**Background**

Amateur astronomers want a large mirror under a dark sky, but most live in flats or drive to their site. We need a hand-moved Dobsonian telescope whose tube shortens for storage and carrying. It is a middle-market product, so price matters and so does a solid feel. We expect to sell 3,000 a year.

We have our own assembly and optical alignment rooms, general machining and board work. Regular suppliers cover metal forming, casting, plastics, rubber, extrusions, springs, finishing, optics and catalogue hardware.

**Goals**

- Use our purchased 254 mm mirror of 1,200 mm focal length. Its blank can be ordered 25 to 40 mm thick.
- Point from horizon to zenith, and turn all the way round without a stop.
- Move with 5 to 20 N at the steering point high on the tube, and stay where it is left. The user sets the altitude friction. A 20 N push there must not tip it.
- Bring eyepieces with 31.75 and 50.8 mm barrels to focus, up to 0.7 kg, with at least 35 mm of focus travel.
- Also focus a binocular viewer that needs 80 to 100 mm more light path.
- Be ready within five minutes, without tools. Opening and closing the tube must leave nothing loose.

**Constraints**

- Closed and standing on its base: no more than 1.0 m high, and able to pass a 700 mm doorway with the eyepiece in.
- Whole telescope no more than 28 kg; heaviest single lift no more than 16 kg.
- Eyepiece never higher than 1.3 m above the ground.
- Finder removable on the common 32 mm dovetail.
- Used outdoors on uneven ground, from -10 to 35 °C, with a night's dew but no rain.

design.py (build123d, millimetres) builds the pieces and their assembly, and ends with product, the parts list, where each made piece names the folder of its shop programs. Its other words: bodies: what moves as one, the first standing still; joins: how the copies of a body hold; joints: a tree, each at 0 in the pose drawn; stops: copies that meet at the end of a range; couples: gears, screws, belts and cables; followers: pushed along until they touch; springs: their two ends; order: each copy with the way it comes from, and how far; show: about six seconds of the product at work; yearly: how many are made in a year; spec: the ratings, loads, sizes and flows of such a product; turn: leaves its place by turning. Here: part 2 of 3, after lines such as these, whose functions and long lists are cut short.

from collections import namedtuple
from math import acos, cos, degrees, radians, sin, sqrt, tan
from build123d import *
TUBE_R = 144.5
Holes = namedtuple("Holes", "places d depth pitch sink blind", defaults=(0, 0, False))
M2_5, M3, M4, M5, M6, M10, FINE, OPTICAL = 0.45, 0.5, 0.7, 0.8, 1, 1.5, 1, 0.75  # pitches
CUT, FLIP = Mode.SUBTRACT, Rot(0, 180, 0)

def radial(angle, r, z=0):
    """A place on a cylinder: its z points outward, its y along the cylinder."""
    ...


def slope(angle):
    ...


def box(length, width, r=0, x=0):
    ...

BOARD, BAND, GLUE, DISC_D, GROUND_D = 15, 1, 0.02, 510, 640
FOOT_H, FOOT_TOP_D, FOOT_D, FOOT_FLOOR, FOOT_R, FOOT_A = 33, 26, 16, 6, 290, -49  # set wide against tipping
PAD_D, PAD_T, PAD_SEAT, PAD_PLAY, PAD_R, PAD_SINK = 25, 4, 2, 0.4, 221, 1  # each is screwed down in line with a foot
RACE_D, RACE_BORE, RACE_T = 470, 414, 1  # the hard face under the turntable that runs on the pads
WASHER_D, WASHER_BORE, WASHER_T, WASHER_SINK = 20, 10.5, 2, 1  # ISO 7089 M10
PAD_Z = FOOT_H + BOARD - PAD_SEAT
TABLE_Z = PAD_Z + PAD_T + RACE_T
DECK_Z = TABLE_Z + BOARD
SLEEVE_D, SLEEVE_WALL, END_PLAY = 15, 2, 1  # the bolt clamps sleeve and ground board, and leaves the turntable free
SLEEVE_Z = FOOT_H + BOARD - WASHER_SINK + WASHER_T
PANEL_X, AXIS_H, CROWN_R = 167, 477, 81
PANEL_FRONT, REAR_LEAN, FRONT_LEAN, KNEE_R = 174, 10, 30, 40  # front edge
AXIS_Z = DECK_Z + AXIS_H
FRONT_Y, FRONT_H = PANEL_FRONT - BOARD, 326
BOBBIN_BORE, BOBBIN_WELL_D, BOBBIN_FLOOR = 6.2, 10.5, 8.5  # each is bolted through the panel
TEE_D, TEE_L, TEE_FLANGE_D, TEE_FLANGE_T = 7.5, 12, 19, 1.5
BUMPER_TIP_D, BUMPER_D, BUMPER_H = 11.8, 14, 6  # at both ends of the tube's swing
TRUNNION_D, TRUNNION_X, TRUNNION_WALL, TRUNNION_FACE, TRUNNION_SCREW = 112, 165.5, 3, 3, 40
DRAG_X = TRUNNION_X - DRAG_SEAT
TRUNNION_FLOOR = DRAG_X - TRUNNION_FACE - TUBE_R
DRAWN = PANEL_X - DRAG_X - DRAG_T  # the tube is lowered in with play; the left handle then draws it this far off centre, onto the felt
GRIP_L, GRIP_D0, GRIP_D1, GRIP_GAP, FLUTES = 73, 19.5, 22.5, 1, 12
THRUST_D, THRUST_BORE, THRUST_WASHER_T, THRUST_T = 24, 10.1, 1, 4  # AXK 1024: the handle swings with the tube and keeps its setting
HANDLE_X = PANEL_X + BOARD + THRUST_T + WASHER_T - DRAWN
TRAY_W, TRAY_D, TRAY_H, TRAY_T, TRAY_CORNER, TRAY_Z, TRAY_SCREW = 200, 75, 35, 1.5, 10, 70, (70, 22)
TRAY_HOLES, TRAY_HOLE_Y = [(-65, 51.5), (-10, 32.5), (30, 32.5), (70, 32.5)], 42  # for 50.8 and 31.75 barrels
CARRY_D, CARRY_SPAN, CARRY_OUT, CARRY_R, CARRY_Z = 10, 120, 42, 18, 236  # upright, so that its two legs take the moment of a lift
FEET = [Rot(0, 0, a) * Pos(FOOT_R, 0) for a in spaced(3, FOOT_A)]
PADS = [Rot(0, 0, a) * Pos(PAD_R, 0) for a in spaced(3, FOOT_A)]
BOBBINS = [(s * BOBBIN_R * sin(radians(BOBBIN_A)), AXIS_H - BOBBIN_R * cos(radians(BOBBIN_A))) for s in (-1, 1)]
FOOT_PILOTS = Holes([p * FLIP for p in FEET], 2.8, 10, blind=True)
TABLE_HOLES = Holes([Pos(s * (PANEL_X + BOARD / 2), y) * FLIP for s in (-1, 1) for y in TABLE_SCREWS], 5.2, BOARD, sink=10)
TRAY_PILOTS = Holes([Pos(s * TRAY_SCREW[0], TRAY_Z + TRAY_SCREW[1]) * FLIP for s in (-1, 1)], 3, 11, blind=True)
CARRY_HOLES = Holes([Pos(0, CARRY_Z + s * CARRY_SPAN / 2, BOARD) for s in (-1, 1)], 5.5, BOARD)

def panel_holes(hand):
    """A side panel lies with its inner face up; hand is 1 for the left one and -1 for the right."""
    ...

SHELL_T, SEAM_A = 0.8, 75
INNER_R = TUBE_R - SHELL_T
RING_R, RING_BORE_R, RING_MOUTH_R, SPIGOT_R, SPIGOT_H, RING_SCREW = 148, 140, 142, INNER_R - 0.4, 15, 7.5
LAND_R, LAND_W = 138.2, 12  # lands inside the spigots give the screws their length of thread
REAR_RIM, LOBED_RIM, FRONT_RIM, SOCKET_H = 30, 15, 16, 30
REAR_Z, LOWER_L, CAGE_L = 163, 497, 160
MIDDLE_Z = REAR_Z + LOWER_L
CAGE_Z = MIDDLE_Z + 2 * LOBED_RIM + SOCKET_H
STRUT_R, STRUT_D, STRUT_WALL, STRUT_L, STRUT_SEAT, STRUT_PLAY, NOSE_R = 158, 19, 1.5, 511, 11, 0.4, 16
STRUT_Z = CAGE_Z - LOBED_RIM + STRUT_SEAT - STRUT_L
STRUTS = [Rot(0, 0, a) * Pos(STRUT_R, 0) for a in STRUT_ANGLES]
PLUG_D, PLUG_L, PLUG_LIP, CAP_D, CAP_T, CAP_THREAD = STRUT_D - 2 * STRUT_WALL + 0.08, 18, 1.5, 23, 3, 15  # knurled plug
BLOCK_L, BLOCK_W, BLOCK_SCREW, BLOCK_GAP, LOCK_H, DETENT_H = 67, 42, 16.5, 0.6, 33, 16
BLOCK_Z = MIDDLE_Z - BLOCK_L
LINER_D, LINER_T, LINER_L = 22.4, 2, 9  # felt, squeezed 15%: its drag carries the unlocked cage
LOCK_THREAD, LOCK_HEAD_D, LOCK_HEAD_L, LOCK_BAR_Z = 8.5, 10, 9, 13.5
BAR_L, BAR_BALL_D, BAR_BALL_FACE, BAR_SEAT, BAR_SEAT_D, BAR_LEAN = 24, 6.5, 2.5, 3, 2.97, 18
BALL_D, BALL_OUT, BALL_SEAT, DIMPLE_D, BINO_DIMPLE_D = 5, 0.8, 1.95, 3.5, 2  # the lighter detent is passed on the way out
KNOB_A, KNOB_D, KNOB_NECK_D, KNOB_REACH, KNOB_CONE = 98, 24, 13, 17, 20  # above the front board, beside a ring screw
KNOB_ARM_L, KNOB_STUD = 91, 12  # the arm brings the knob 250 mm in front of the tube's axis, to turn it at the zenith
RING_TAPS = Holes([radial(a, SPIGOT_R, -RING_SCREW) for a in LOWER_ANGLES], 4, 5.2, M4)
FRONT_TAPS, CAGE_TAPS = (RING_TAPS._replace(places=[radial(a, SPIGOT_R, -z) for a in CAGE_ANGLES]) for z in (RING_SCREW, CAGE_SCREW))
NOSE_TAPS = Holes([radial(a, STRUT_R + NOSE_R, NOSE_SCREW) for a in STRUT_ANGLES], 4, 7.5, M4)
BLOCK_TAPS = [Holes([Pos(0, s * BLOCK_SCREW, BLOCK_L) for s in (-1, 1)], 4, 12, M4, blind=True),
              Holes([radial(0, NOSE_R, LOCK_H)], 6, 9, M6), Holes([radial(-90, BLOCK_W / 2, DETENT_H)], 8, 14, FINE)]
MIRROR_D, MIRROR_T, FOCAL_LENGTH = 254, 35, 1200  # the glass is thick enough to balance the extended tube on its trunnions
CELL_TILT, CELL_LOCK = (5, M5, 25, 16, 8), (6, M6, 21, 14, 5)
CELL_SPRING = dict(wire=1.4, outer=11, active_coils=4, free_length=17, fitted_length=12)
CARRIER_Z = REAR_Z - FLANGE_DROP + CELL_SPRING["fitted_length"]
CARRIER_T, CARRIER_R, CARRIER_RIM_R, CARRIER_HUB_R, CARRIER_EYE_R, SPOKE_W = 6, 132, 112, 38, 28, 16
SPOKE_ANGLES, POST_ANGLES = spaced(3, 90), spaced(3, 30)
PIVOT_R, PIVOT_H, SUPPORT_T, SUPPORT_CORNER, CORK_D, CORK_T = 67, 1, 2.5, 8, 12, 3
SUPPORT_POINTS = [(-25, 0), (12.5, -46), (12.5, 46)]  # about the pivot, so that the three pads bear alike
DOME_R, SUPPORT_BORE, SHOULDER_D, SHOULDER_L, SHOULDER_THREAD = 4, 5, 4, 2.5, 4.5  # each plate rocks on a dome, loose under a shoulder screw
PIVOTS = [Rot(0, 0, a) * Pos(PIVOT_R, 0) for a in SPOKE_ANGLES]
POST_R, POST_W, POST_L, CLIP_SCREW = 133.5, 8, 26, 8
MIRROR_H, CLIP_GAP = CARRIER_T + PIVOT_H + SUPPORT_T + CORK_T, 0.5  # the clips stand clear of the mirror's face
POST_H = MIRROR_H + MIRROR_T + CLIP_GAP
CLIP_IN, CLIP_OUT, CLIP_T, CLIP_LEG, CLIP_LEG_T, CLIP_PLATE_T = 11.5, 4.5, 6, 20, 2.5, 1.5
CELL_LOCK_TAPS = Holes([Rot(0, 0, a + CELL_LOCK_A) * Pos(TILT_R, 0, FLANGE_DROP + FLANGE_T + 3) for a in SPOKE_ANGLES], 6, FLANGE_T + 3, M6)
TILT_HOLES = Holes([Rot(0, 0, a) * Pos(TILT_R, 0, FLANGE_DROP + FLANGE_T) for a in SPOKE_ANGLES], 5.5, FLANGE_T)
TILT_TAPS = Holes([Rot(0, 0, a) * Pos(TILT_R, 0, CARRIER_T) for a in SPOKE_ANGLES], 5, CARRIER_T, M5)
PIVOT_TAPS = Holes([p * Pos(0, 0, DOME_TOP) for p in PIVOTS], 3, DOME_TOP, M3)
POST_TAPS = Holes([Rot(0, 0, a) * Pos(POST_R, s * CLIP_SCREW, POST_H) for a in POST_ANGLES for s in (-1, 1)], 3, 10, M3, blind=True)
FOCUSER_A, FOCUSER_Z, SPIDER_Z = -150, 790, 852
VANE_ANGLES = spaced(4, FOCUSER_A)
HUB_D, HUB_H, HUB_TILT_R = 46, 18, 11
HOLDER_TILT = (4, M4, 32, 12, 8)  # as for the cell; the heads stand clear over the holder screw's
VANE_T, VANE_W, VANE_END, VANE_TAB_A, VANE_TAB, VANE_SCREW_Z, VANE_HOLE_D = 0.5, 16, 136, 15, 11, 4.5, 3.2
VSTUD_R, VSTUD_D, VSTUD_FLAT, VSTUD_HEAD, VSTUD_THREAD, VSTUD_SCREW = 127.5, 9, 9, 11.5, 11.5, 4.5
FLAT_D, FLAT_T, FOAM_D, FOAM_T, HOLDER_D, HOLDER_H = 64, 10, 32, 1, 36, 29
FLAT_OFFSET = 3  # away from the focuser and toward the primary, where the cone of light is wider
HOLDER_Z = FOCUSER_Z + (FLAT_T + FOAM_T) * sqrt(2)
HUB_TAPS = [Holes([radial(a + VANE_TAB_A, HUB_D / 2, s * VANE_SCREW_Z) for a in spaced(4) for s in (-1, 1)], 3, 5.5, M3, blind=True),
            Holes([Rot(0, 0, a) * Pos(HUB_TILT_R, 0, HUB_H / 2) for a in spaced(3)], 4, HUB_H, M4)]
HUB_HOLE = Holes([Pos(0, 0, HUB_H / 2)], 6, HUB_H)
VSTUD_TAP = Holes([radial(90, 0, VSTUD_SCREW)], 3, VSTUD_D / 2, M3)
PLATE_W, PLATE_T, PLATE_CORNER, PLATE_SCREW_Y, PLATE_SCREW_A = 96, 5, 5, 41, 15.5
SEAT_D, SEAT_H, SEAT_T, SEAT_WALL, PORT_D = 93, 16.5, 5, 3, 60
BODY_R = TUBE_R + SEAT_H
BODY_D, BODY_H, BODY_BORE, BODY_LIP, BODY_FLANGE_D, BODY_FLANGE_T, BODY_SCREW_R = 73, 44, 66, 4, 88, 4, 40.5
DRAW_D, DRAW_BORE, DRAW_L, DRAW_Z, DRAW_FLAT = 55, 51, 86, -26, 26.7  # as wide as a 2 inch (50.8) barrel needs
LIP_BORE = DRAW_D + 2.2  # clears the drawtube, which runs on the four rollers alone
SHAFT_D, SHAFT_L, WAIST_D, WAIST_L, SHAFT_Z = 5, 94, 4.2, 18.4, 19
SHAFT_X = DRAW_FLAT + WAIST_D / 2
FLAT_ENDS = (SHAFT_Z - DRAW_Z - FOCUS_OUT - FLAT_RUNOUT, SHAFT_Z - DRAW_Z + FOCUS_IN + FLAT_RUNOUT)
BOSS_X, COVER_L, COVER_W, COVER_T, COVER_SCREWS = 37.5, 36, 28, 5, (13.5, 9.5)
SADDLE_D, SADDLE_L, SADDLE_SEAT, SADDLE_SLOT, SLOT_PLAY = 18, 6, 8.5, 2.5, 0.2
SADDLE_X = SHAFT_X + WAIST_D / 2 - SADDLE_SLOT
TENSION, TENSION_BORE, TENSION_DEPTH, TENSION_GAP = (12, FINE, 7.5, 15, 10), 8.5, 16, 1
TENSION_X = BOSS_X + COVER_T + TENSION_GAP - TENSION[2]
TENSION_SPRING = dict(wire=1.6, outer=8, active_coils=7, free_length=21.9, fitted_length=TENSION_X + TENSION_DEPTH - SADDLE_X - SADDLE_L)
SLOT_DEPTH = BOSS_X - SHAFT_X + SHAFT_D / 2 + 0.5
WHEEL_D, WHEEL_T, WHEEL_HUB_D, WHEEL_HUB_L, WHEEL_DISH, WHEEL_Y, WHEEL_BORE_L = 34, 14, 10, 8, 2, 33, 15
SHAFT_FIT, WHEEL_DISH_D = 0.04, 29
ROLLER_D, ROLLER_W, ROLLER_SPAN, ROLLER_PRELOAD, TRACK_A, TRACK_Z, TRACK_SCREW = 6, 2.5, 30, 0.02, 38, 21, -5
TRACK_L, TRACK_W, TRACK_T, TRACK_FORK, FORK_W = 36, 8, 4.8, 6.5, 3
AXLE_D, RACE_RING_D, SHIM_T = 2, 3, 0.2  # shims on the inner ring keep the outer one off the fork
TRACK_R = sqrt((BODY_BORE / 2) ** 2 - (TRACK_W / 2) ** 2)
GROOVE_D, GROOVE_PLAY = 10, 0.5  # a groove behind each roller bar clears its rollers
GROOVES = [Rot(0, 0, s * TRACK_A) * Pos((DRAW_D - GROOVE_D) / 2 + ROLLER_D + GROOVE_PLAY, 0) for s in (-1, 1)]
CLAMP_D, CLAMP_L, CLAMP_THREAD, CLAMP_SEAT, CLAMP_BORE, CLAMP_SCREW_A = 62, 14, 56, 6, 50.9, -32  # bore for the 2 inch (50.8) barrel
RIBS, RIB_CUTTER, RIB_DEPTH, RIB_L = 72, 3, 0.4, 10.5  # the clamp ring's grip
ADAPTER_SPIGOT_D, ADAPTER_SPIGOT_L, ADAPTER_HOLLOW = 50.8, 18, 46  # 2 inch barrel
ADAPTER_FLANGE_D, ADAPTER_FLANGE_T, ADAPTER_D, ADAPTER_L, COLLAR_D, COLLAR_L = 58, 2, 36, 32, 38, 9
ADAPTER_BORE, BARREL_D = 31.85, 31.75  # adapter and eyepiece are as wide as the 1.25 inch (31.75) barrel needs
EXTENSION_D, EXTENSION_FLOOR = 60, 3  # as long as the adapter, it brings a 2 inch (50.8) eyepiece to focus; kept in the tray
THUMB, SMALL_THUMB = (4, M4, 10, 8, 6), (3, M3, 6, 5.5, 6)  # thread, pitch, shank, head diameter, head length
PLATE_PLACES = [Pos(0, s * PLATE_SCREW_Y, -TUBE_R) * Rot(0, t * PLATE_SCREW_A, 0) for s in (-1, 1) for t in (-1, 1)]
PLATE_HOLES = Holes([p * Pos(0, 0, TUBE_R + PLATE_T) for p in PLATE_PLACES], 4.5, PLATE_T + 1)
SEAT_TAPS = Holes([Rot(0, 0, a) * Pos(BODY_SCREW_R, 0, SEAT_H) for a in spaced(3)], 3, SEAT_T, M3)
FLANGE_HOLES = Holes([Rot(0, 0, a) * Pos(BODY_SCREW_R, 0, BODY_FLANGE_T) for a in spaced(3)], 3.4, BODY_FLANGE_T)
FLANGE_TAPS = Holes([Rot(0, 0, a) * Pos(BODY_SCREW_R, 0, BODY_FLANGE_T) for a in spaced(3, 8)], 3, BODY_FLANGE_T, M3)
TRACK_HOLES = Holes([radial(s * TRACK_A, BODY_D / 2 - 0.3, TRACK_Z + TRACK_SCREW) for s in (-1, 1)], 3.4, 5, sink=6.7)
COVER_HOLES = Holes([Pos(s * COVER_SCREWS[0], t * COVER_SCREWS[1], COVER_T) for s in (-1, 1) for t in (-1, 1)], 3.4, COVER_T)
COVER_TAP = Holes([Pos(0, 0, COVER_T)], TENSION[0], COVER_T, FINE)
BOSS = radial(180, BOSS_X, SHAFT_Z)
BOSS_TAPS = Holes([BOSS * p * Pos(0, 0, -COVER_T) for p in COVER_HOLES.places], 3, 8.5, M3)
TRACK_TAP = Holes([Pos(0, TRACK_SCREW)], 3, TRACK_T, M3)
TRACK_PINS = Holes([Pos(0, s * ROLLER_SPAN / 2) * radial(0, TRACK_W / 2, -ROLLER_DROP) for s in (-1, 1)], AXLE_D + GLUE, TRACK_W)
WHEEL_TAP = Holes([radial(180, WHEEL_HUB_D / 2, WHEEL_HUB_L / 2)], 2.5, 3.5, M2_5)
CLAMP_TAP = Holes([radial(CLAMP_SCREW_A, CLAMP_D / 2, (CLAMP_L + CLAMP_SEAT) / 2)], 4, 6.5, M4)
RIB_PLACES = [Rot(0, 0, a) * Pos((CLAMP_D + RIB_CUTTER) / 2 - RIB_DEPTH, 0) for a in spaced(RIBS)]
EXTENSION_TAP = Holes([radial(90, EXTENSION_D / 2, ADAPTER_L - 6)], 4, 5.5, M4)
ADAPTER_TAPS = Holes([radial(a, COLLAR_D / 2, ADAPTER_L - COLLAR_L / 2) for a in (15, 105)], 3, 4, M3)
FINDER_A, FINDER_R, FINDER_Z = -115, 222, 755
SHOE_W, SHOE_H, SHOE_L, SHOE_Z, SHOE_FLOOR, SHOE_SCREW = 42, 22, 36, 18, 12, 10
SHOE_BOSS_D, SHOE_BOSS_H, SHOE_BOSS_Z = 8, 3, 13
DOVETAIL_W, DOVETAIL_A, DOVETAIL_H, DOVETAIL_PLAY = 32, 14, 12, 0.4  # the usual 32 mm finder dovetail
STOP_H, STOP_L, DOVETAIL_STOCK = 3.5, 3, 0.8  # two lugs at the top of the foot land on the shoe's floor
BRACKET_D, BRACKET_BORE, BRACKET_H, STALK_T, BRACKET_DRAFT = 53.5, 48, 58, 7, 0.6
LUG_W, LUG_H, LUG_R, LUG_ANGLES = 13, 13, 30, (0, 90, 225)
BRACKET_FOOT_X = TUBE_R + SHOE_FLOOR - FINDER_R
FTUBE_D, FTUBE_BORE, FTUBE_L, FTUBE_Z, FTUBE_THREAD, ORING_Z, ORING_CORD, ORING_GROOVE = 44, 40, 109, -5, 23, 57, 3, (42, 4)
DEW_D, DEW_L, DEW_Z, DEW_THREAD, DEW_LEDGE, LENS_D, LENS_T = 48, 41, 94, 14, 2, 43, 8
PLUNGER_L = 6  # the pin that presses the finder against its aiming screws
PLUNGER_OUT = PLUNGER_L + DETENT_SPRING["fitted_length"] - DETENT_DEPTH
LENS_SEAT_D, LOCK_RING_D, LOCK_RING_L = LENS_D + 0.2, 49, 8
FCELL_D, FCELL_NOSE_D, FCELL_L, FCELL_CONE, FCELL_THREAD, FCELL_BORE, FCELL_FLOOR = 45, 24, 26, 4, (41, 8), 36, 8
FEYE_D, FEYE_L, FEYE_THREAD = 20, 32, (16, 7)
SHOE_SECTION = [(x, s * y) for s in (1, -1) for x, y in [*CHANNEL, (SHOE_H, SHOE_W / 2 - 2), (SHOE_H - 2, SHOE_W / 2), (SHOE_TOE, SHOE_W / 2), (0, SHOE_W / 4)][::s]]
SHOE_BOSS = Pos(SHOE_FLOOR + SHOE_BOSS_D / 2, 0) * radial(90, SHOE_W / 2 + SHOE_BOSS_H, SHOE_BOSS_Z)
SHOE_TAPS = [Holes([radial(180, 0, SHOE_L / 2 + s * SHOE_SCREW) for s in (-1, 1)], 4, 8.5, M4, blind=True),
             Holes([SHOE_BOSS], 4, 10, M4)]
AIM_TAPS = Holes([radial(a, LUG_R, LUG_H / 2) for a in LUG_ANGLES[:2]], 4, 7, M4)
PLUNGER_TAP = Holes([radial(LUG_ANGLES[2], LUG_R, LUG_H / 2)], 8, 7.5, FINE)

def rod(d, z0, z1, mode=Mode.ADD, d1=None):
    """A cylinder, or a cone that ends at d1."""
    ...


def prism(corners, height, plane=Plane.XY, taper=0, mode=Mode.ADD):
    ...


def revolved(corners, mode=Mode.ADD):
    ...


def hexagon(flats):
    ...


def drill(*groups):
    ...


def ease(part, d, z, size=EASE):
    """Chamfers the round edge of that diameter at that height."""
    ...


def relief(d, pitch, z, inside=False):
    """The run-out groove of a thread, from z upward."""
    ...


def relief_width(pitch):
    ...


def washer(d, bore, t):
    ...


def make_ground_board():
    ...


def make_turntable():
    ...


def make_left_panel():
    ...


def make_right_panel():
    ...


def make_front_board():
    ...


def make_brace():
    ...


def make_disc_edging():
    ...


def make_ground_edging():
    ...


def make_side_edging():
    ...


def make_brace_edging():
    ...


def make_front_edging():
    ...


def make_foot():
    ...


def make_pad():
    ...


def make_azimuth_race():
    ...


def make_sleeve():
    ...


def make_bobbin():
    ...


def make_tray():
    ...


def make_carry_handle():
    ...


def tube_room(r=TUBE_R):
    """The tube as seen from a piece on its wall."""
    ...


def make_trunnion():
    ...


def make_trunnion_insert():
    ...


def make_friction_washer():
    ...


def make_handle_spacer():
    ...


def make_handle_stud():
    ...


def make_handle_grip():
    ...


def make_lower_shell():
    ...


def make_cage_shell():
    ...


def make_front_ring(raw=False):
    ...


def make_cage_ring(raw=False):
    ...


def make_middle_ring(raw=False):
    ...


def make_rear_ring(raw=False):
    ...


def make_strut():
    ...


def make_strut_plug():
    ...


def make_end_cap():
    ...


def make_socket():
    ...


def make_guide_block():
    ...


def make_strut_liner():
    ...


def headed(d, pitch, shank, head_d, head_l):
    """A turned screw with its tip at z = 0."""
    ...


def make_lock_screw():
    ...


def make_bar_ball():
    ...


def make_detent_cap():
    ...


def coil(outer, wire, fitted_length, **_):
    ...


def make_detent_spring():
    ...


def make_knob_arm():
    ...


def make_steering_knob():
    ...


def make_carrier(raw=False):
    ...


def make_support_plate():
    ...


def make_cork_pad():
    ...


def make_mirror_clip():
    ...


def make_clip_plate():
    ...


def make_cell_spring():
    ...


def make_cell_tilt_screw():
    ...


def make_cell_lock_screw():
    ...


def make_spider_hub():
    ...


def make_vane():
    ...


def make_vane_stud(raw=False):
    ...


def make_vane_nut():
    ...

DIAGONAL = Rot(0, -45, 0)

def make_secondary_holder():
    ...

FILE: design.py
def make_foam_pad():
    return washer(FOAM_D, 0, FOAM_T)


def make_holder_tilt_screw():
    return headed(*HOLDER_TILT)

# ==== Focuser
def make_focuser_plate(raw=False):
    with BuildPart() as p:
        prism(box(PLATE_W, PLATE_W, PLATE_CORNER), 20, Plane.XY.offset(-9), 2)
        add(tube_room(TUBE_R + PLATE_T), mode=Mode.INTERSECT)
        revolved([(0, -9), (SEAT_D / 2 + 0.4, -9), (SEAT_D / 2 - 0.3, SEAT_H, 1), (0, SEAT_H)])
        revolved([(0, -9), (SEAT_D / 2 - SEAT_WALL + 0.7, -9), (SEAT_D / 2 - SEAT_WALL, SEAT_H - SEAT_T, 1), (0, SEAT_H - SEAT_T)], CUT)
        rod(PORT_D, SEAT_H - SEAT_T, SEAT_H, CUT, PORT_D + 0.8)
        add(tube_room(), mode=CUT)
        if not raw:
            drill(PLATE_HOLES, SEAT_TAPS)
    return p.part


def make_focuser_body(raw=False):
    lip, reach = BODY_H - BODY_LIP, BOSS_X + 1
    with BuildPart() as p:
        revolved([(0, 0), (BODY_FLANGE_D / 2, 0), (BODY_FLANGE_D / 2 - 0.1, BODY_FLANGE_T), (BODY_D / 2, BODY_FLANGE_T, 0.8),
                  (BODY_D / 2 - 0.6, BODY_H, 5), (0, BODY_H)])
        prism(box(reach / 2, COVER_L + 2, 2, -0.75 * reach), SHAFT_Z + COVER_W / 2 - BODY_FLANGE_T, Plane.XY.offset(BODY_FLANGE_T), 1)
        rod(LIP_BORE, lip, BODY_H, CUT, LIP_BORE + 0.6)
        if raw:
            rod(BODY_BORE - 0.4, 0, lip, CUT, BODY_BORE - 2)
        else:
            rod(BODY_BORE, 0, lip, CUT)
            with Locations(*GROOVES):
                rod(GROOVE_D, 0, lip, CUT)
            with Locations(BOSS):
                Box(2 * COVER_L, COVER_W + 1, 2, align=(Align.CENTER, Align.CENTER, Align.MIN), mode=CUT)
                rod(SADDLE_D + SLOT_PLAY, -SADDLE_SEAT, 0, CUT)
                Box(BODY_D, SHAFT_D + SLOT_PLAY, 2 * SLOT_DEPTH, mode=CUT)
            drill(BOSS_TAPS, FLANGE_HOLES, FLANGE_TAPS, TRACK_HOLES)
    return p.part


def make_drawtube(raw=False):
    with BuildPart() as p:
        rod(DRAW_D, 0, DRAW_L)
        rod(CLAMP_THREAD, DRAW_L - CLAMP_SEAT, DRAW_L)
        ease(p, CLAMP_THREAD, DRAW_L)
        rod(DRAW_BORE, 0, DRAW_L, CUT)
        if not raw:
            prism(box(2, DRAW_D, x=-DRAW_FLAT - 1), FLAT_ENDS[1] - FLAT_ENDS[0], Plane.XY.offset(FLAT_ENDS[0]), mode=CUT)
    return p.part


def make_roller_bar():
    with BuildPart() as p:
        prism(box(TRACK_W, TRACK_L), -TRACK_T)
        with BuildSketch(), GridLocations(0, TRACK_L, 1, 2):
            Rectangle(FORK_W, 2 * TRACK_FORK)
        extrude(amount=-TRACK_T, mode=CUT)
        drill(TRACK_TAP, TRACK_PINS)
    return p.part


def make_focus_shaft():
    with BuildPart() as p:
        rod(SHAFT_D - SHAFT_FIT, -SHAFT_L / 2, SHAFT_L / 2)
        rod(SHAFT_D, -WAIST_L / 2, WAIST_L / 2, CUT)
        rod(WAIST_D, -WAIST_L / 2, WAIST_L / 2)
    return p.part

def make_focus_knob():
    top = WHEEL_HUB_L + WHEEL_T
    with BuildPart() as p:
        rod(WHEEL_HUB_D, 0, WHEEL_HUB_L)
        rod(WHEEL_D, WHEEL_HUB_L, top)
        ease(p, WHEEL_D, WHEEL_HUB_L)
        ease(p, WHEEL_D, top)
        rod(WHEEL_DISH_D, top - WHEEL_DISH, top, CUT)
        rod(SHAFT_D, 0, WHEEL_BORE_L, CUT)
        drill(WHEEL_TAP)
    return p.part


def make_saddle():
    with BuildPart() as p:
        rod(SADDLE_D, 0, SADDLE_L)
        Box(SADDLE_D, WAIST_D + SLOT_PLAY, 2 * SADDLE_SLOT, mode=CUT)
    return p.part


def make_tension_screw():
    with BuildPart() as p:
        add(headed(*TENSION))
        rod(TENSION_BORE, 0, TENSION_DEPTH, CUT)
    return p.part


def make_tension_spring():
    return coil(**TENSION_SPRING)


def make_shaft_cover():
    with BuildPart() as p:
        prism(box(COVER_L, COVER_W), COVER_T)
        drill(COVER_HOLES, COVER_TAP)
    return p.part

def make_clamp_ring():
    with BuildPart() as p:
        add(washer(CLAMP_D, CLAMP_BORE, CLAMP_L))
        ease(p, CLAMP_D, 0)
        ease(p, CLAMP_D, CLAMP_L)
        rod(CLAMP_THREAD, 0, CLAMP_SEAT, CUT)
        relief(CLAMP_THREAD, OPTICAL, CLAMP_SEAT - relief_width(OPTICAL), inside=True)
        with Locations(*RIB_PLACES):
            rod(RIB_CUTTER, 0, RIB_L, CUT)
        drill(CLAMP_TAP)
    return p.part


def make_adapter():
    with BuildPart() as p:
        rod(ADAPTER_SPIGOT_D, -ADAPTER_SPIGOT_L, 0)
        rod(ADAPTER_FLANGE_D, 0, ADAPTER_FLANGE_T)
        rod(ADAPTER_D, ADAPTER_FLANGE_T, ADAPTER_L)
        rod(COLLAR_D, ADAPTER_L - COLLAR_L, ADAPTER_L)
        ease(p, ADAPTER_SPIGOT_D, -ADAPTER_SPIGOT_L)
        ease(p, COLLAR_D, ADAPTER_L)
        rod(ADAPTER_BORE, -ADAPTER_SPIGOT_L, ADAPTER_L, CUT)
        rod(ADAPTER_HOLLOW, -ADAPTER_SPIGOT_L, -ADAPTER_FLANGE_T, CUT)
        drill(ADAPTER_TAPS)
    return p.part


def make_extension():
    with BuildPart() as p:
        rod(ADAPTER_SPIGOT_D, -ADAPTER_SPIGOT_L, 0)
        rod(EXTENSION_D, 0, ADAPTER_L)
        ease(p, ADAPTER_SPIGOT_D, -ADAPTER_SPIGOT_L)
        ease(p, EXTENSION_D, ADAPTER_L)
        rod(ADAPTER_HOLLOW, -ADAPTER_SPIGOT_L, ADAPTER_L, CUT)
        rod(CLAMP_BORE, EXTENSION_FLOOR, ADAPTER_L, CUT)
        drill(EXTENSION_TAP)
    return p.part


def make_thumbscrew():
    return headed(*THUMB)


def make_small_thumbscrew():
    return headed(*SMALL_THUMB)


# ==== Finder
def make_finder_shoe():
    with BuildPart() as p:
        prism(SHOE_SECTION, SHOE_L)
        with Locations(SHOE_BOSS):
            rod(SHOE_BOSS_D, -SHOE_BOSS_H, 0)
        drill(*SHOE_TAPS)
    return p.part


STALK_RAMP = [(BRACKET_FOOT_X + DOVETAIL_H + 1, SHOE_Z), (-BRACKET_D / 2 - 1, 0)]


def flank(height):
    """Half the width of the finder's foot, at that height over its sole."""
    return DOVETAIL_W / 2 - height * slope(DOVETAIL_A)


def make_finder_bracket(raw=False):
    x, taper = BRACKET_FOOT_X, 2 * BRACKET_H * slope(BRACKET_DRAFT)
    rail = [(x + DOVETAIL_H, flank(DOVETAIL_H) + DOVETAIL_STOCK, 0), (x - STOP_H, flank(-STOP_H) + DOVETAIL_STOCK, 0), (x - STOP_H, 12, 0), (x + 7, 9, 1)]
    with BuildPart() as p:
        prism(box(-x - 30, STALK_T, x=(x - 10) / 2), SHOE_Z + SHOE_L - 2, taper=1)
        prism([(x, 0), (x, SHOE_Z), *STALK_RAMP], 2 * STALK_T, Plane.XZ.offset(-STALK_T), mode=CUT)
        prism([(u, s * v, r) for s in (1, -1) for u, v, r in rail[::s]], SHOE_L + STOP_L, Plane.XY.offset(SHOE_Z), BRACKET_DRAFT)
        rod(BRACKET_D, 0, BRACKET_H, d1=BRACKET_D - taper)
        for a in LUG_ANGLES:
            prism(box(10, LUG_W, 1, LUG_R - 5), LUG_H, Plane(Rot(0, 0, a)), 1.5)
        rod(BRACKET_BORE, 0, BRACKET_H, CUT, BRACKET_BORE - taper)
        if not raw:  # sole and flanks are milled parallel to the ring
            prism(box(2 * STOP_H, SHOE_W, x=x - STOP_H), SHOE_Z + SHOE_L, mode=CUT)
            for s in (-1, 1):
                prism([*[(x + h, s * flank(h)) for h in (-DOVETAIL_H, DOVETAIL_H + 1)], (x + DOVETAIL_H + 1, s * SHOE_W)], BRACKET_H, mode=CUT)
            drill(AIM_TAPS, PLUNGER_TAP)
    return p.part


def make_plunger_pin():
    return washer(BALL_D, 0, PLUNGER_L)


def make_finder_tube():
    root, width = ORING_GROOVE
    with BuildPart() as p:
        rod(FTUBE_D, 0, FTUBE_L)
        ease(p, FTUBE_D, FTUBE_L)
        rod(FTUBE_D, ORING_Z - width / 2, ORING_Z + width / 2, CUT)
        rod(root, ORING_Z - width / 2, ORING_Z + width / 2)
        rod(FTUBE_BORE, 0, FTUBE_L, CUT)
        rod(FCELL_THREAD[0], 0, FCELL_THREAD[1] + 1, CUT)
    return p.part


def make_dew_cap():
    with BuildPart() as p:
        add(washer(DEW_D, FTUBE_BORE, DEW_L))
        ease(p, DEW_D, DEW_L)
        rod(FTUBE_D, 0, DEW_THREAD, CUT)
        relief(FTUBE_D, OPTICAL, DEW_THREAD - relief_width(OPTICAL), inside=True)
        rod(LENS_SEAT_D, DEW_THREAD + DEW_LEDGE, DEW_L, CUT)
    return p.part


def make_lock_ring():
    with BuildPart() as p:
        add(washer(LOCK_RING_D, FTUBE_D, LOCK_RING_L))
        ease(p, LOCK_RING_D, LOCK_RING_L)
    return p.part


def make_finder_cell():
    d, length = FCELL_THREAD
    with BuildPart() as p:
        rod(FCELL_NOSE_D, -FCELL_L, FCELL_CONE - FCELL_L, d1=FCELL_D)
        rod(FCELL_D, FCELL_CONE - FCELL_L, 0)
        rod(d, 0, length)
        ease(p, d, length)
        relief(d, FINE, 0)
        rod(FCELL_BORE, FCELL_FLOOR - FCELL_L, length, CUT)
        rod(FEYE_THREAD[0], -FCELL_L, 0, CUT)
    return p.part


# ==== Bought parts
def make_screw(name):
    kind, size = name.split()
    d, length = map(float, size.lstrip("M").split("x"))
    head_d, head_h = {"ISO7045": {3: (5.6, 2.4), 4: (8, 3.1), 5: (9.5, 3.7)}, "ISO4762": {3: (5.5, 3), 4: (7, 4), 5: (8.5, 5), 6: (10, 6)},
                      "TAPPING": {4.2: (8, 3.5), 4.8: (9.1, 4)}, "ISO4017": {10: (16, 6.4)}}.get(kind, {}).get(d, (0, 0))
    point = {"WOOD": 1.2 * d, "TAPPING": 0.8 * d}.get(kind, 0.1 * d)
    with BuildPart() as p:
        rod(0.8 * d if point < 0.5 * d else 0.2 * d, -length, point - length, d1=d)
        rod(d, point - length, 0)
        if kind in ("WOOD", "ISO10642"):
            sink = (2 if kind == "WOOD" else 2.23) * d
            rod(d, (d - sink) / 2, 0, d1=sink)
        elif kind == "ISO4017":
            prism(hexagon(head_d), head_h)
        elif head_h:
            revolved([(0, 0), (head_d / 2, 0), (head_d / 2, head_h, head_h * (0.1 if kind == "ISO4762" else 0.6)), (0, head_h)])
        if kind != "ISO4017":
            prism(hexagon(d / 2), -0.4 * d, Plane.XY.offset(head_h), mode=CUT)
    return p.part


def make_nut(d, flats, height, collar=0):
    with BuildPart() as p:
        prism(hexagon(flats), height)
        if collar:
            rod(flats - 1, height, height + collar)
        rod(d, 0, height + collar, CUT)
    return p.part


def make_support_screw():
    with BuildPart() as p:
        rod(3, -SHOULDER_THREAD, 0)
        rod(SHOULDER_D, 0, SHOULDER_L)
        rod(7, SHOULDER_L, SHOULDER_L + 1.8)
        prism(box(7, 0.8), 1, Plane.XY.offset(SHOULDER_L + 0.9), mode=CUT)
    return p.part


def make_tee_nut():
    with BuildPart() as p:
        rod(TEE_FLANGE_D, 0, TEE_FLANGE_T)
        rod(TEE_D, -TEE_L, 0)
        rod(6, -TEE_L, TEE_FLANGE_T, CUT)
    return p.part


def make_bumper():
    with BuildPart() as p:
        rod(BUMPER_TIP_D, -BUMPER_H, 0, d1=BUMPER_D)
    return p.part


def make_primary_mirror():
    r = MIRROR_D / 2
    with BuildPart() as p:
        with BuildSketch(Plane.XZ):
            with BuildLine():
                face = TangentArc((0, MIRROR_T - r ** 2 / 4 / FOCAL_LENGTH), (r, MIRROR_T), tangent=(1, 0))
                Polyline(face @ 1, (r, 0), (0, 0), face @ 0)
            make_face()
        revolve(axis=Axis.Z)
    return p.part


def make_secondary_mirror():
    with BuildPart() as p:
        rod(FLAT_D, -FLAT_D, FLAT_D)
        split(bisect_by=Plane(DIAGONAL))
        split(bisect_by=Plane(DIAGONAL).offset(FLAT_T), keep=Keep.BOTTOM)
    return p.part


def make_eyepiece():
    with BuildPart() as p:
        revolved([(14, -22), (BARREL_D / 2, -22), (BARREL_D / 2, 0), (16.5, 0), (16.5, 13), (17.3, 14), (17.3, 23), (16.5, 24), (16.5, 34), (17, 34), (17, 39),
                  (15.5, 40), (17.5, 46), (16.3, 46), (14, 39), (11, 39), (11, 14), (14, 14)])
        with PolarLocations(17.5, 40):  # the grip band
            rod(1.4, 13, 24, CUT)
    return p.part


def make_finder_eyepiece():
    with BuildPart() as p:
        rod(FEYE_D, -FEYE_L, 0)
        rod(FEYE_THREAD[0], 0, FEYE_THREAD[1])
        ease(p, FEYE_D, -FEYE_L, 1)
        rod(12, -FEYE_L, FEYE_THREAD[1], CUT)
    return p.part


# ==== Where the copies stand
def up(z):
    return Pos(0, 0, z)


def on(frames, *places):
    """Every place, in every frame; a group of holes stands for its mouths."""
    frames = frames if isinstance(frames, list) else [frames]
    return [f * p for f in frames for item in places for p in (item.places if isinstance(item, Holes) else [item])]


def seated(places, lift):
    return [p * up(lift) for p in places]


UPRIGHT, BASE = Rot(90, 0, 0), Pos(DRAWN, 0)
PANELS = [radial(0, -PANEL_X - BOARD, DECK_Z), radial(180, -PANEL_X - BOARD, DECK_Z)]
BRACES = [Rot(0, 0, a) * Pos(PANEL_X + BOARD, BOARD / 2, DECK_Z) * UPRIGHT for a in (180, 0)]
FRONT = Pos(0, PANEL_FRONT, DECK_Z) * UPRIGHT
SIDES = [radial(a, 0, AXIS_Z) for a in (180, 0)]
LOCKS = on(STRUTS, radial(0, STRUT_D / 2, BLOCK_Z + LOCK_H) * Rot(0, 0, BAR_LEAN))
BAR_DROP = BAR_L / 2 - BAR_SEAT - LOCK_HEAD_D / 2
BARS = on(LOCKS, Pos(0, -BAR_DROP, LOCK_BAR_Z) * Rot(-90, 0, 0))
CARRIER, REAR_RING, CAGE_RING = up(CARRIER_Z), up(REAR_Z) * FLIP, up(CAGE_Z) * FLIP
SUPPORTS = seated(on(CARRIER, *PIVOTS), CARRIER_T + PIVOT_H)
CLIPS = [Rot(0, 0, a) * Pos(POST_R, 0, CARRIER_Z + POST_H) for a in POST_ANGLES]
EYE = Rot(0, 0, FOCUSER_A)
HUB = EYE * up(SPIDER_Z)
VANE_STUDS = [radial(a, VSTUD_R, SPIDER_Z) * Rot(0, 0, -90) for a in VANE_ANGLES]
PLATE, BODY = radial(FOCUSER_A, TUBE_R, FOCUSER_Z), radial(FOCUSER_A, BODY_R, FOCUSER_Z)
TRACKS = on(BODY, *[radial(s * TRACK_A, TRACK_R, TRACK_Z) for s in (-1, 1)])
AXLES = seated(on(TRACKS, TRACK_PINS), -TRACK_W / 2)
SHAFT = BODY * Pos(-SHAFT_X, 0, SHAFT_Z) * Rot(90, 0, 0)
WHEELS = on(SHAFT, up(WHEEL_Y), Rot(180, 0, 0) * up(WHEEL_Y))
SADDLE = BODY * radial(180, SADDLE_X, SHAFT_Z)
CLAMP = BODY * up(DRAW_Z + DRAW_L - CLAMP_SEAT)
ADAPTER = CLAMP * up(CLAMP_L)
EXTENSION = BASE * Pos(TRAY_HOLES[0][0], PANEL_FRONT + TRAY_HOLE_Y, DECK_Z + TRAY_Z + TRAY_T)
FINDER = Rot(0, 0, FINDER_A) * Pos(FINDER_R, 0, FINDER_Z)
SHOE = Rot(0, 0, FINDER_A) * Pos(TUBE_R, 0, FINDER_Z + SHOE_Z)
DETENTS, PLUNGER = on(STRUTS, radial(-90, STRUT_D / 2, BLOCK_Z + DETENT_H)), FINDER * radial(LUG_ANGLES[2], FTUBE_D / 2, LUG_H / 2)
HOLLOW = 0.08  # a flat head or nut bridges a hollow or drafted face by this much
SHOE_GRIP = flank(2.5)  # where the thumbscrew's tip meets the foot

ON_BASE = {
    "Ground board": [up(FOOT_H)], "Turntable": [up(TABLE_Z)], "Disc edging": [up(TABLE_Z)], "Ground edging": [up(FOOT_H)],
    "Foot": on(up(FOOT_H), *FEET), "Foot screw": seated(on(up(FOOT_H), FOOT_PILOTS), FOOT_FLOOR),
    "Pad": seated(PADS, PAD_Z), "Pad screw": seated(PADS, PAD_Z + PAD_T - PAD_SINK), "Azimuth race": [up(TABLE_Z - RACE_T)], "Sleeve": [up(SLEEVE_Z)],
    "Washer": [up(DECK_Z + END_PLAY), up(FOOT_H) * FLIP, up(SLEEVE_Z - WASHER_T), radial(180, HANDLE_X + DRAWN - WASHER_T, AXIS_Z)],
    "Centre bolt": [up(DECK_Z + END_PLAY + WASHER_T)], "Centre nut": [up(FOOT_H - WASHER_T) * FLIP],
    "Left panel": PANELS[:1], "Right panel": PANELS[1:], "Side edging": [PANELS[0], radial(0, PANEL_X, DECK_Z)],
    "Front board": [FRONT], "Front edging": [Pos(0, FRONT_Y + BOARD / 2, DECK_Z + FRONT_H)], "Brace": BRACES, "Brace edging": BRACES,
    "Panel screw": on(up(TABLE_Z), TABLE_HOLES) + [p for use in ("front", "brace") for f, hand in zip(PANELS, (1, -1)) for p in on(f, panel_holes(hand)[use])],
    "Bobbin": on(PANELS, panel_holes(1)["bobbin"]), "Bobbin screw": seated(on(PANELS, panel_holes(1)["bobbin"]), BOBBIN_FLOOR),
    "Tee nut": on(PANELS, *[Pos(y, z) * FLIP for y, z in BOBBINS]),
    "Tray": [Pos(0, PANEL_FRONT) * radial(0, -TRAY_W / 2, DECK_Z + TRAY_Z)], "Tray screw": seated(on(FRONT, TRAY_PILOTS), TRAY_T),
    "Carry handle": [Pos(0, PANEL_FRONT, DECK_Z + CARRY_Z) * Rot(0, 90, 0)], "Carry screw": on(FRONT, CARRY_HOLES),
}
AT = {
    **{name: on(BASE, *places) for name, places in ON_BASE.items()},
    "Bumper": [radial(90, FRONT_Y, REAR_Z - REAR_RIM / 2), *[Pos(s.position.X, FRONT_Y + BOARD / 2, DECK_Z + FRONT_H + BAND) * FLIP for s in STRUTS[1:]]],

    "Lower shell": [up(REAR_Z)], "Middle ring": [up(MIDDLE_Z)], "Rear ring": [REAR_RING],
    "Cage shell": [up(CAGE_Z)], "Cage ring": [CAGE_RING], "Front ring": [up(CAGE_Z + CAGE_L)],

    "Ring screw": seated(on([up(MIDDLE_Z), REAR_RING], RING_TAPS) + on(up(CAGE_Z + CAGE_L), FRONT_TAPS) + on(CAGE_RING, CAGE_TAPS), TUBE_R - SPIGOT_R),
    "Trunnion": seated(SIDES, TUBE_R), "Trunnion insert": on(SIDES, up(TUBE_R + TRUNNION_FLOOR) * FLIP),
    "Trunnion screw": on(SIDES, *[Pos(0, s * TRUNNION_SCREW, INNER_R - HOLLOW) * FLIP for s in (-1, 1)]),
    "Friction washer": [SIDES[0] * up(DRAG_X)], "Thrust washer": [SIDES[0] * up(PANEL_X + BOARD - DRAWN)],
    "Thrust bearing": [SIDES[0] * up(PANEL_X + BOARD - DRAWN + THRUST_WASHER_T)], "Handle spacer": [SIDES[1] * up(DRAG_X)],
    "Handle stud": seated(SIDES, HANDLE_X), "Handle grip": seated(SIDES, HANDLE_X + GRIP_GAP),
    "Guide block": seated(STRUTS, BLOCK_Z), "Block screw": seated(on(seated(STRUTS, BLOCK_Z), BLOCK_TAPS[0]), LOBED_RIM - 4.5),
    "Strut liner": seated(STRUTS, MIDDLE_Z - LINER_L),
    "Lock screw": LOCKS, "Tommy bar": seated(BARS, -BAR_L / 2), "Bar ball": on(BARS, up(BAR_L / 2 - BAR_SEAT), FLIP * up(BAR_L / 2 - BAR_SEAT)),
    "Detent ball": seated(DETENTS, BALL_D / 2), "Detent spring": [*seated(DETENTS, BALL_D / 2 + BALL_SEAT), PLUNGER * up(PLUNGER_L)],
    "Detent cap": [*seated(DETENTS, BALL_OUT), PLUNGER * up(PLUNGER_OUT)],
    "Strut": seated(STRUTS, STRUT_Z), "Strut plug": on(STRUTS, up(STRUT_Z), up(STRUT_Z + STRUT_L) * FLIP), "End cap": seated(STRUTS, STRUT_Z),
    "Socket": seated(STRUTS, MIDDLE_Z + LOBED_RIM), "Strut bolt": seated(STRUTS, CAGE_Z),
    "Strut set screw": seated(on(CAGE_RING, NOSE_TAPS), PLUG_D / 2 + 8 - NOSE_R),
    "Knob arm": [radial(KNOB_A, TUBE_R, CAGE_Z + RING_SCREW)],
    "Steering knob": [radial(KNOB_A, TUBE_R + KNOB_ARM_L, CAGE_Z + RING_SCREW)], "Knob screw": [radial(KNOB_A, LAND_R + HOLLOW, CAGE_Z + RING_SCREW) * FLIP],

    "Carrier": [CARRIER], "Support plate": SUPPORTS, "Support screw": on(CARRIER, PIVOT_TAPS),
    "Cork pad": on(SUPPORTS, *[Pos(x, y, SUPPORT_T) for x, y in SUPPORT_POINTS]), "Primary mirror": [up(CARRIER_Z + MIRROR_H)],
    "Mirror clip": CLIPS, "Clip plate": seated(CLIPS, CLIP_T), "Clip screw": seated(on(CARRIER, POST_TAPS), CLIP_T + CLIP_PLATE_T),
    "Cell spring": seated(on(CARRIER, TILT_TAPS), -CARRIER_T - CELL_SPRING["fitted_length"]), "Cell tilt screw": seated(on(REAR_RING, TILT_HOLES), -CELL_TILT[2]),
    "Cell lock screw": seated(on(REAR_RING, CELL_LOCK_TAPS), -CELL_LOCK_TAPS.depth - CELL_SPRING["fitted_length"]),

    "Spider hub": [HUB], "Vane": [Rot(0, 0, a) * up(SPIDER_Z - VANE_W / 2) for a in VANE_ANGLES], "Vane stud": VANE_STUDS,
    "Vane nut": seated(VANE_STUDS, TUBE_R - VSTUD_R), "Vane screw": seated(on(HUB, HUB_TAPS[0]) + on(VANE_STUDS, VSTUD_TAP), VANE_T),
    "Secondary holder": [EYE * up(HOLDER_Z)], "Foam pad": [EYE * up(HOLDER_Z) * DIAGONAL * up(-FOAM_T)],
    "Secondary mirror": [EYE * Pos(-FLAT_OFFSET, 0, FOCUSER_Z - FLAT_OFFSET)],
    "Holder screw": on(HUB, HUB_HOLE), "Holder tilt screw": seated(on(HUB, HUB_TAPS[1]), HOLDER_Z + HOLDER_H - SPIDER_Z - HUB_H / 2),

    "Focuser plate": [PLATE], "Plate screw": on(PLATE, PLATE_HOLES), "Plate nut": [PLATE * p * up(INNER_R - HOLLOW) * FLIP for p in PLATE_PLACES],
    "Focuser body": [BODY], "Flange screw": on(BODY, FLANGE_HOLES), "Flange set screw": on(BODY, FLANGE_TAPS),
    "Roller bar": TRACKS, "Roller bar screw": on(BODY, TRACK_HOLES), "Roller pin": seated(AXLES, -TRACK_W / 2),
    "Roller race": seated(AXLES, -ROLLER_W / 2), "Roller": seated(AXLES, -ROLLER_W / 2), "Roller shim": on(AXLES, up(ROLLER_W / 2), FLIP * up(ROLLER_W / 2)),
    "Drawtube": [BODY * up(DRAW_Z)], "Focus shaft": [SHAFT], "Focus knob": WHEELS,
    "Knob set screw": seated(on(WHEELS, WHEEL_TAP), 3 - (WHEEL_HUB_D - SHAFT_D + SHAFT_FIT) / 2),
    "Saddle": [SADDLE], "Shaft cover": [BODY * BOSS], "Cover screw": on(BODY * BOSS, COVER_HOLES), "Clamp ring": [CLAMP], "Adapter": [ADAPTER],
    "Tension spring": [SADDLE * up(SADDLE_L)], "Tension screw": [SADDLE * up(TENSION_X - SADDLE_X)], "Extension": [EXTENSION],
    "Thumbscrew": seated(on(EXTENSION, EXTENSION_TAP), (CLAMP_BORE - EXTENSION_D) / 2) + seated(on(CLAMP, CLAMP_TAP), (ADAPTER_SPIGOT_D - CLAMP_D) / 2),
    "Small thumbscrew": seated(on(ADAPTER, ADAPTER_TAPS), (BARREL_D - COLLAR_D) / 2),
    "Eyepiece": [ADAPTER * up(ADAPTER_L)], "Eyepiece lens": [ADAPTER * up(ADAPTER_L + 16)],

    "Finder shoe": [SHOE], "Shoe screw": seated(on(SHOE, SHOE_TAPS[0]), SHELL_T + HOLLOW), "Finder bracket": [FINDER],
    "Shoe thumbscrew": seated(on(SHOE, SHOE_TAPS[1]), SHOE_GRIP - SHOE_W / 2 - SHOE_BOSS_H), "Plunger pin": [PLUNGER], "Plunger nut": on(FINDER, PLUNGER_TAP),
    "Aiming screw": seated(on(FINDER, AIM_TAPS), FTUBE_D / 2 - LUG_R), "Finder tube": [FINDER * up(FTUBE_Z)], "O-ring": [FINDER * up(FTUBE_Z + ORING_Z)],
    "Lock ring": [FINDER * up(DEW_Z - LOCK_RING_L)], "Dew cap": [FINDER * up(DEW_Z)], "Objective": [FINDER * up(DEW_Z + DEW_THREAD + DEW_LEDGE)],
    "Finder cell": [FINDER * up(FTUBE_Z)], "Finder eyepiece": [FINDER * up(FTUBE_Z - FCELL_L)],
}
SCREWS = {
    "Foot screw": "WOOD 4x16", "Centre bolt": "ISO4017 M10x55", "Panel screw": "WOOD 5x40", "Bobbin screw": "ISO4762 M6x25", "Tray screw": "TAPPING 4.2x13",
    "Carry screw": "ISO7045 M5x25", "Ring screw": "ISO7045 M4x6", "Trunnion screw": "TAPPING 4.8x16", "Block screw": "ISO4762 M4x20",
    "Strut bolt": "ISO4017 M10x20", "Strut set screw": "ISO4026 M4x8", "Knob screw": "ISO7045 M5x20", "Pad screw": "WOOD 3x12",
    "Clip screw": "ISO7045 M3x16", "Vane screw": "ISO4762 M3x5",
    "Holder screw": "ISO7045 M5x40", "Plate screw": "ISO7045 M4x10", "Flange screw": "ISO4762 M3x8",
    "Flange set screw": "ISO4026 M3x4", "Roller bar screw": "ISO10642 M3x8", "Knob set screw": "ISO4026 M2.5x3", "Cover screw": "ISO4762 M3x10",
    "Shoe screw": "ISO7045 M4x8",
}

def copies(name, shape=None):
    shape = shape or make_screw(SCREWS[name])
    return [place * shape for place in AT[name]]


if __name__ == "__main__":
    assembly = Compound(children=[
        *copies("Ground board", make_ground_board()),  # Ground board
        *copies("Turntable", make_turntable()),  # Turntable
        *copies("Disc edging", make_disc_edging()),  # Disc edging
        *copies("Ground edging", make_ground_edging()),  # Ground edging
        *copies("Foot", make_foot()),  # Foot
        *copies("Foot screw"),  # Foot screw
        *copies("Pad", make_pad()),  # Pad
        *copies("Pad screw"),  # Pad screw
        *copies("Azimuth race", make_azimuth_race()),  # Azimuth race
        *copies("Sleeve", make_sleeve()),  # Sleeve
        *copies("Washer", washer(WASHER_D, WASHER_BORE, WASHER_T)),  # Washer
        *copies("Centre bolt"),  # Centre bolt
        *copies("Centre nut", make_nut(10, 16, 8.4, 3)),  # Centre nut
        *copies("Left panel", make_left_panel()),  # Left panel
        *copies("Right panel", make_right_panel()),  # Right panel
        *copies("Side edging", make_side_edging()),  # Side edging
        *copies("Front board", make_front_board()),  # Front board
        *copies("Front edging", make_front_edging()),  # Front edging
        *copies("Brace", make_brace()),  # Brace
        *copies("Brace edging", make_brace_edging()),  # Brace edging
        *copies("Panel screw"),  # Panel screw
        *copies("Bobbin", make_bobbin()),  # Bobbin
        *copies("Bobbin screw"),  # Bobbin screw
        *copies("Tee nut", make_tee_nut()),  # Tee nut
        *copies("Bumper", make_bumper()),  # Bumper
        *copies("Tray", make_tray()),  # Tray
        *copies("Tray screw"),  # Tray screw
        *copies("Carry handle", make_carry_handle()),  # Carry handle
        *copies("Carry screw"),  # Carry screw
        *copies("Lower shell", make_lower_shell()),  # Lower shell
        *copies("Middle ring", make_middle_ring()),  # Middle ring
        *copies("Rear ring", make_rear_ring()),  # Rear ring
        *copies("Cage shell", make_cage_shell()),  # Cage shell
        *copies("Cage ring", make_cage_ring()),  # Cage ring
        *copies("Front ring", make_front_ring()),  # Front ring
        *copies("Ring screw"),  # Ring screw
        *copies("Trunnion", make_trunnion()),  # Trunnion
        *copies("Trunnion insert", make_trunnion_insert()),  # Trunnion insert
        *copies("Trunnion screw"),  # Trunnion screw
        *copies("Friction washer", make_friction_washer()),  # Friction washer
        *copies("Thrust washer", washer(THRUST_D, THRUST_BORE, THRUST_WASHER_T)),  # Thrust washer
        *copies("Thrust bearing", washer(THRUST_D, THRUST_BORE, THRUST_T - THRUST_WASHER_T)),  # Thrust bearing
        *copies("Handle spacer", make_handle_spacer()),  # Handle spacer
        *copies("Handle stud", make_handle_stud()),  # Handle stud
        *copies("Handle grip", make_handle_grip()),  # Handle grip
        *copies("Guide block", make_guide_block()),  # Guide block
        *copies("Strut liner", make_strut_liner()),  # Strut liner
        *copies("Block screw"),  # Block screw
        *copies("Lock screw", make_lock_screw()),  # Lock screw
        *copies("Tommy bar", washer(3, 0, BAR_L)),  # Tommy bar
        *copies("Bar ball", make_bar_ball()),  # Bar ball
        *copies("Detent ball", Sphere(BALL_D / 2)),  # Detent ball
        *copies("Detent spring", make_detent_spring()),  # Detent spring
        *copies("Detent cap", make_detent_cap()),  # Detent cap
        *copies("Strut", make_strut()),  # Strut
        *copies("Strut plug", make_strut_plug()),  # Strut plug
        *copies("End cap", make_end_cap()),  # End cap
        *copies("Socket", make_socket()),  # Socket
        *copies("Strut bolt"),  # Strut bolt
        *copies("Strut set screw"),  # Strut set screw
        *copies("Knob arm", make_knob_arm()),  # Knob arm
        *copies("Steering knob", make_steering_knob()),  # Steering knob
        *copies("Knob screw"),  # Knob screw
        *copies("Carrier", make_carrier()),  # Carrier
        *copies("Support plate", make_support_plate()),  # Support plate
        *copies("Support screw", make_support_screw()),  # Support screw
        *copies("Cork pad", make_cork_pad()),  # Cork pad
        *copies("Primary mirror", make_primary_mirror()),  # Primary mirror
        *copies("Mirror clip", make_mirror_clip()),  # Mirror clip
        *copies("Clip plate", make_clip_plate()),  # Clip plate
        *copies("Clip screw"),  # Clip screw

        *copies("Cell spring", make_cell_spring()),  # Cell spring
        *copies("Cell tilt screw", make_cell_tilt_screw()),  # Cell tilt screw
        *copies("Cell lock screw", make_cell_lock_screw()),  # Cell lock screw
        *copies("Spider hub", make_spider_hub()),  # Spider hub
        *copies("Vane", make_vane()),  # Vane
        *copies("Vane stud", make_vane_stud()),  # Vane stud
        *copies("Vane nut", make_vane_nut()),  # Vane nut
        *copies("Vane screw"),  # Vane screw
        *copies("Secondary holder", make_secondary_holder()),  # Secondary holder
        *copies("Foam pad", make_foam_pad()),  # Foam pad
        *copies("Secondary mirror", make_secondary_mirror()),  # Secondary mirror
        *copies("Holder screw"),  # Holder screw
        *copies("Holder tilt screw", make_holder_tilt_screw()),  # Holder tilt screw
        *copies("Focuser plate", make_focuser_plate()),  # Focuser plate
        *copies("Plate screw"),  # Plate screw
        *copies("Plate nut", make_nut(4, 7, 3.2)),  # Plate nut
        *copies("Focuser body", make_focuser_body()),  # Focuser body
        *copies("Flange screw"),  # Flange screw
        *copies("Flange set screw"),  # Flange set screw
        *copies("Roller bar", make_roller_bar()),  # Roller bar
        *copies("Roller bar screw"),  # Roller bar screw
        *copies("Roller pin", washer(AXLE_D, 0, TRACK_W)),  # Roller pin
        *copies("Roller race", washer(RACE_RING_D, AXLE_D, ROLLER_W)),  # Roller race
        *copies("Roller", washer(ROLLER_D, RACE_RING_D + 0.1, ROLLER_W)),  # Roller
        *copies("Roller shim", washer(RACE_RING_D, AXLE_D + 0.05, SHIM_T)),  # Roller shim
        *copies("Drawtube", make_drawtube()),  # Drawtube
        *copies("Focus shaft", make_focus_shaft()),  # Focus shaft
        *copies("Focus knob", make_focus_knob()),  # Focus knob
        *copies("Knob set screw"),  # Knob set screw
        *copies("Saddle", make_saddle()),  # Saddle
        *copies("Tension spring", make_tension_spring()),  # Tension spring
        *copies("Tension screw", make_tension_screw()),  # Tension screw
        *copies("Shaft cover", make_shaft_cover()),  # Shaft cover
        *copies("Cover screw"),  # Cover screw
        *copies("Clamp ring", make_clamp_ring()),  # Clamp ring
        *copies("Adapter", make_adapter()),  # Adapter
        *copies("Extension", make_extension()),  # Extension
        *copies("Thumbscrew", make_thumbscrew()),  # Thumbscrew
        *copies("Small thumbscrew", make_small_thumbscrew()),  # Small thumbscrew
        *copies("Eyepiece", make_eyepiece()),  # Eyepiece
        *copies("Eyepiece lens", washer(22, 0, 20)),  # Eyepiece lens
        *copies("Finder shoe", make_finder_shoe()),  # Finder shoe
        *copies("Shoe screw"),  # Shoe screw
        *copies("Shoe thumbscrew", make_thumbscrew()),  # Shoe thumbscrew
        *copies("Finder bracket", make_finder_bracket()),  # Finder bracket
        *copies("Aiming screw", make_thumbscrew()),  # Aiming screw
        *copies("Plunger pin", make_plunger_pin()),  # Plunger pin
        *copies("Plunger nut", make_nut(8, 13, 4)),  # Plunger nut
        *copies("Finder tube", make_finder_tube()),  # Finder tube
        *copies("O-ring", Torus((ORING_GROOVE[0] + ORING_CORD) / 2, ORING_CORD / 2)),  # O-ring
        *copies("Lock ring", make_lock_ring()),  # Lock ring
        *copies("Dew cap", make_dew_cap()),  # Dew cap
        *copies("Objective", washer(LENS_D, 0, LENS_T)),  # Objective
        *copies("Finder cell", make_finder_cell()),  # Finder cell
        *copies("Finder eyepiece", make_finder_eyepiece()),  # Finder eyepiece
    ])


# ==== The product
def made(material, finish, *names, **more):
    return {n: {"folder": n.lower().replace(" ", "_"), "material": material, "finish": finish, **more} for n in names}


def thread(male, d, pitch, z0, z1, place=Pos()):
    return {"male": male, "d": d, "pitch": pitch, "from": list((place * up(z0)).position), "to": list((place * up(z1)).position)}


def tapped(*groups):
    return [thread(False, h.d, h.pitch, 0, -h.depth, p) for h in groups for p in h.places]


def names(*pieces):
    """All copies of each piece, or of (piece, first, last)."""
    spans = [(p, 1, len(AT[p])) if isinstance(p, str) else p for p in pieces]
    return [f"{span[0]}-{k}" for span in spans for k in range(span[1], span[-1] + 1)]


def place_of(copy):
    piece, _, number = copy.rpartition("-")
    return AT[piece][int(number) - 1]


def way(place, local=(0, 0, 1)):
    return [round(v, 6) for v in (place * Pos(local)).position - place.position]
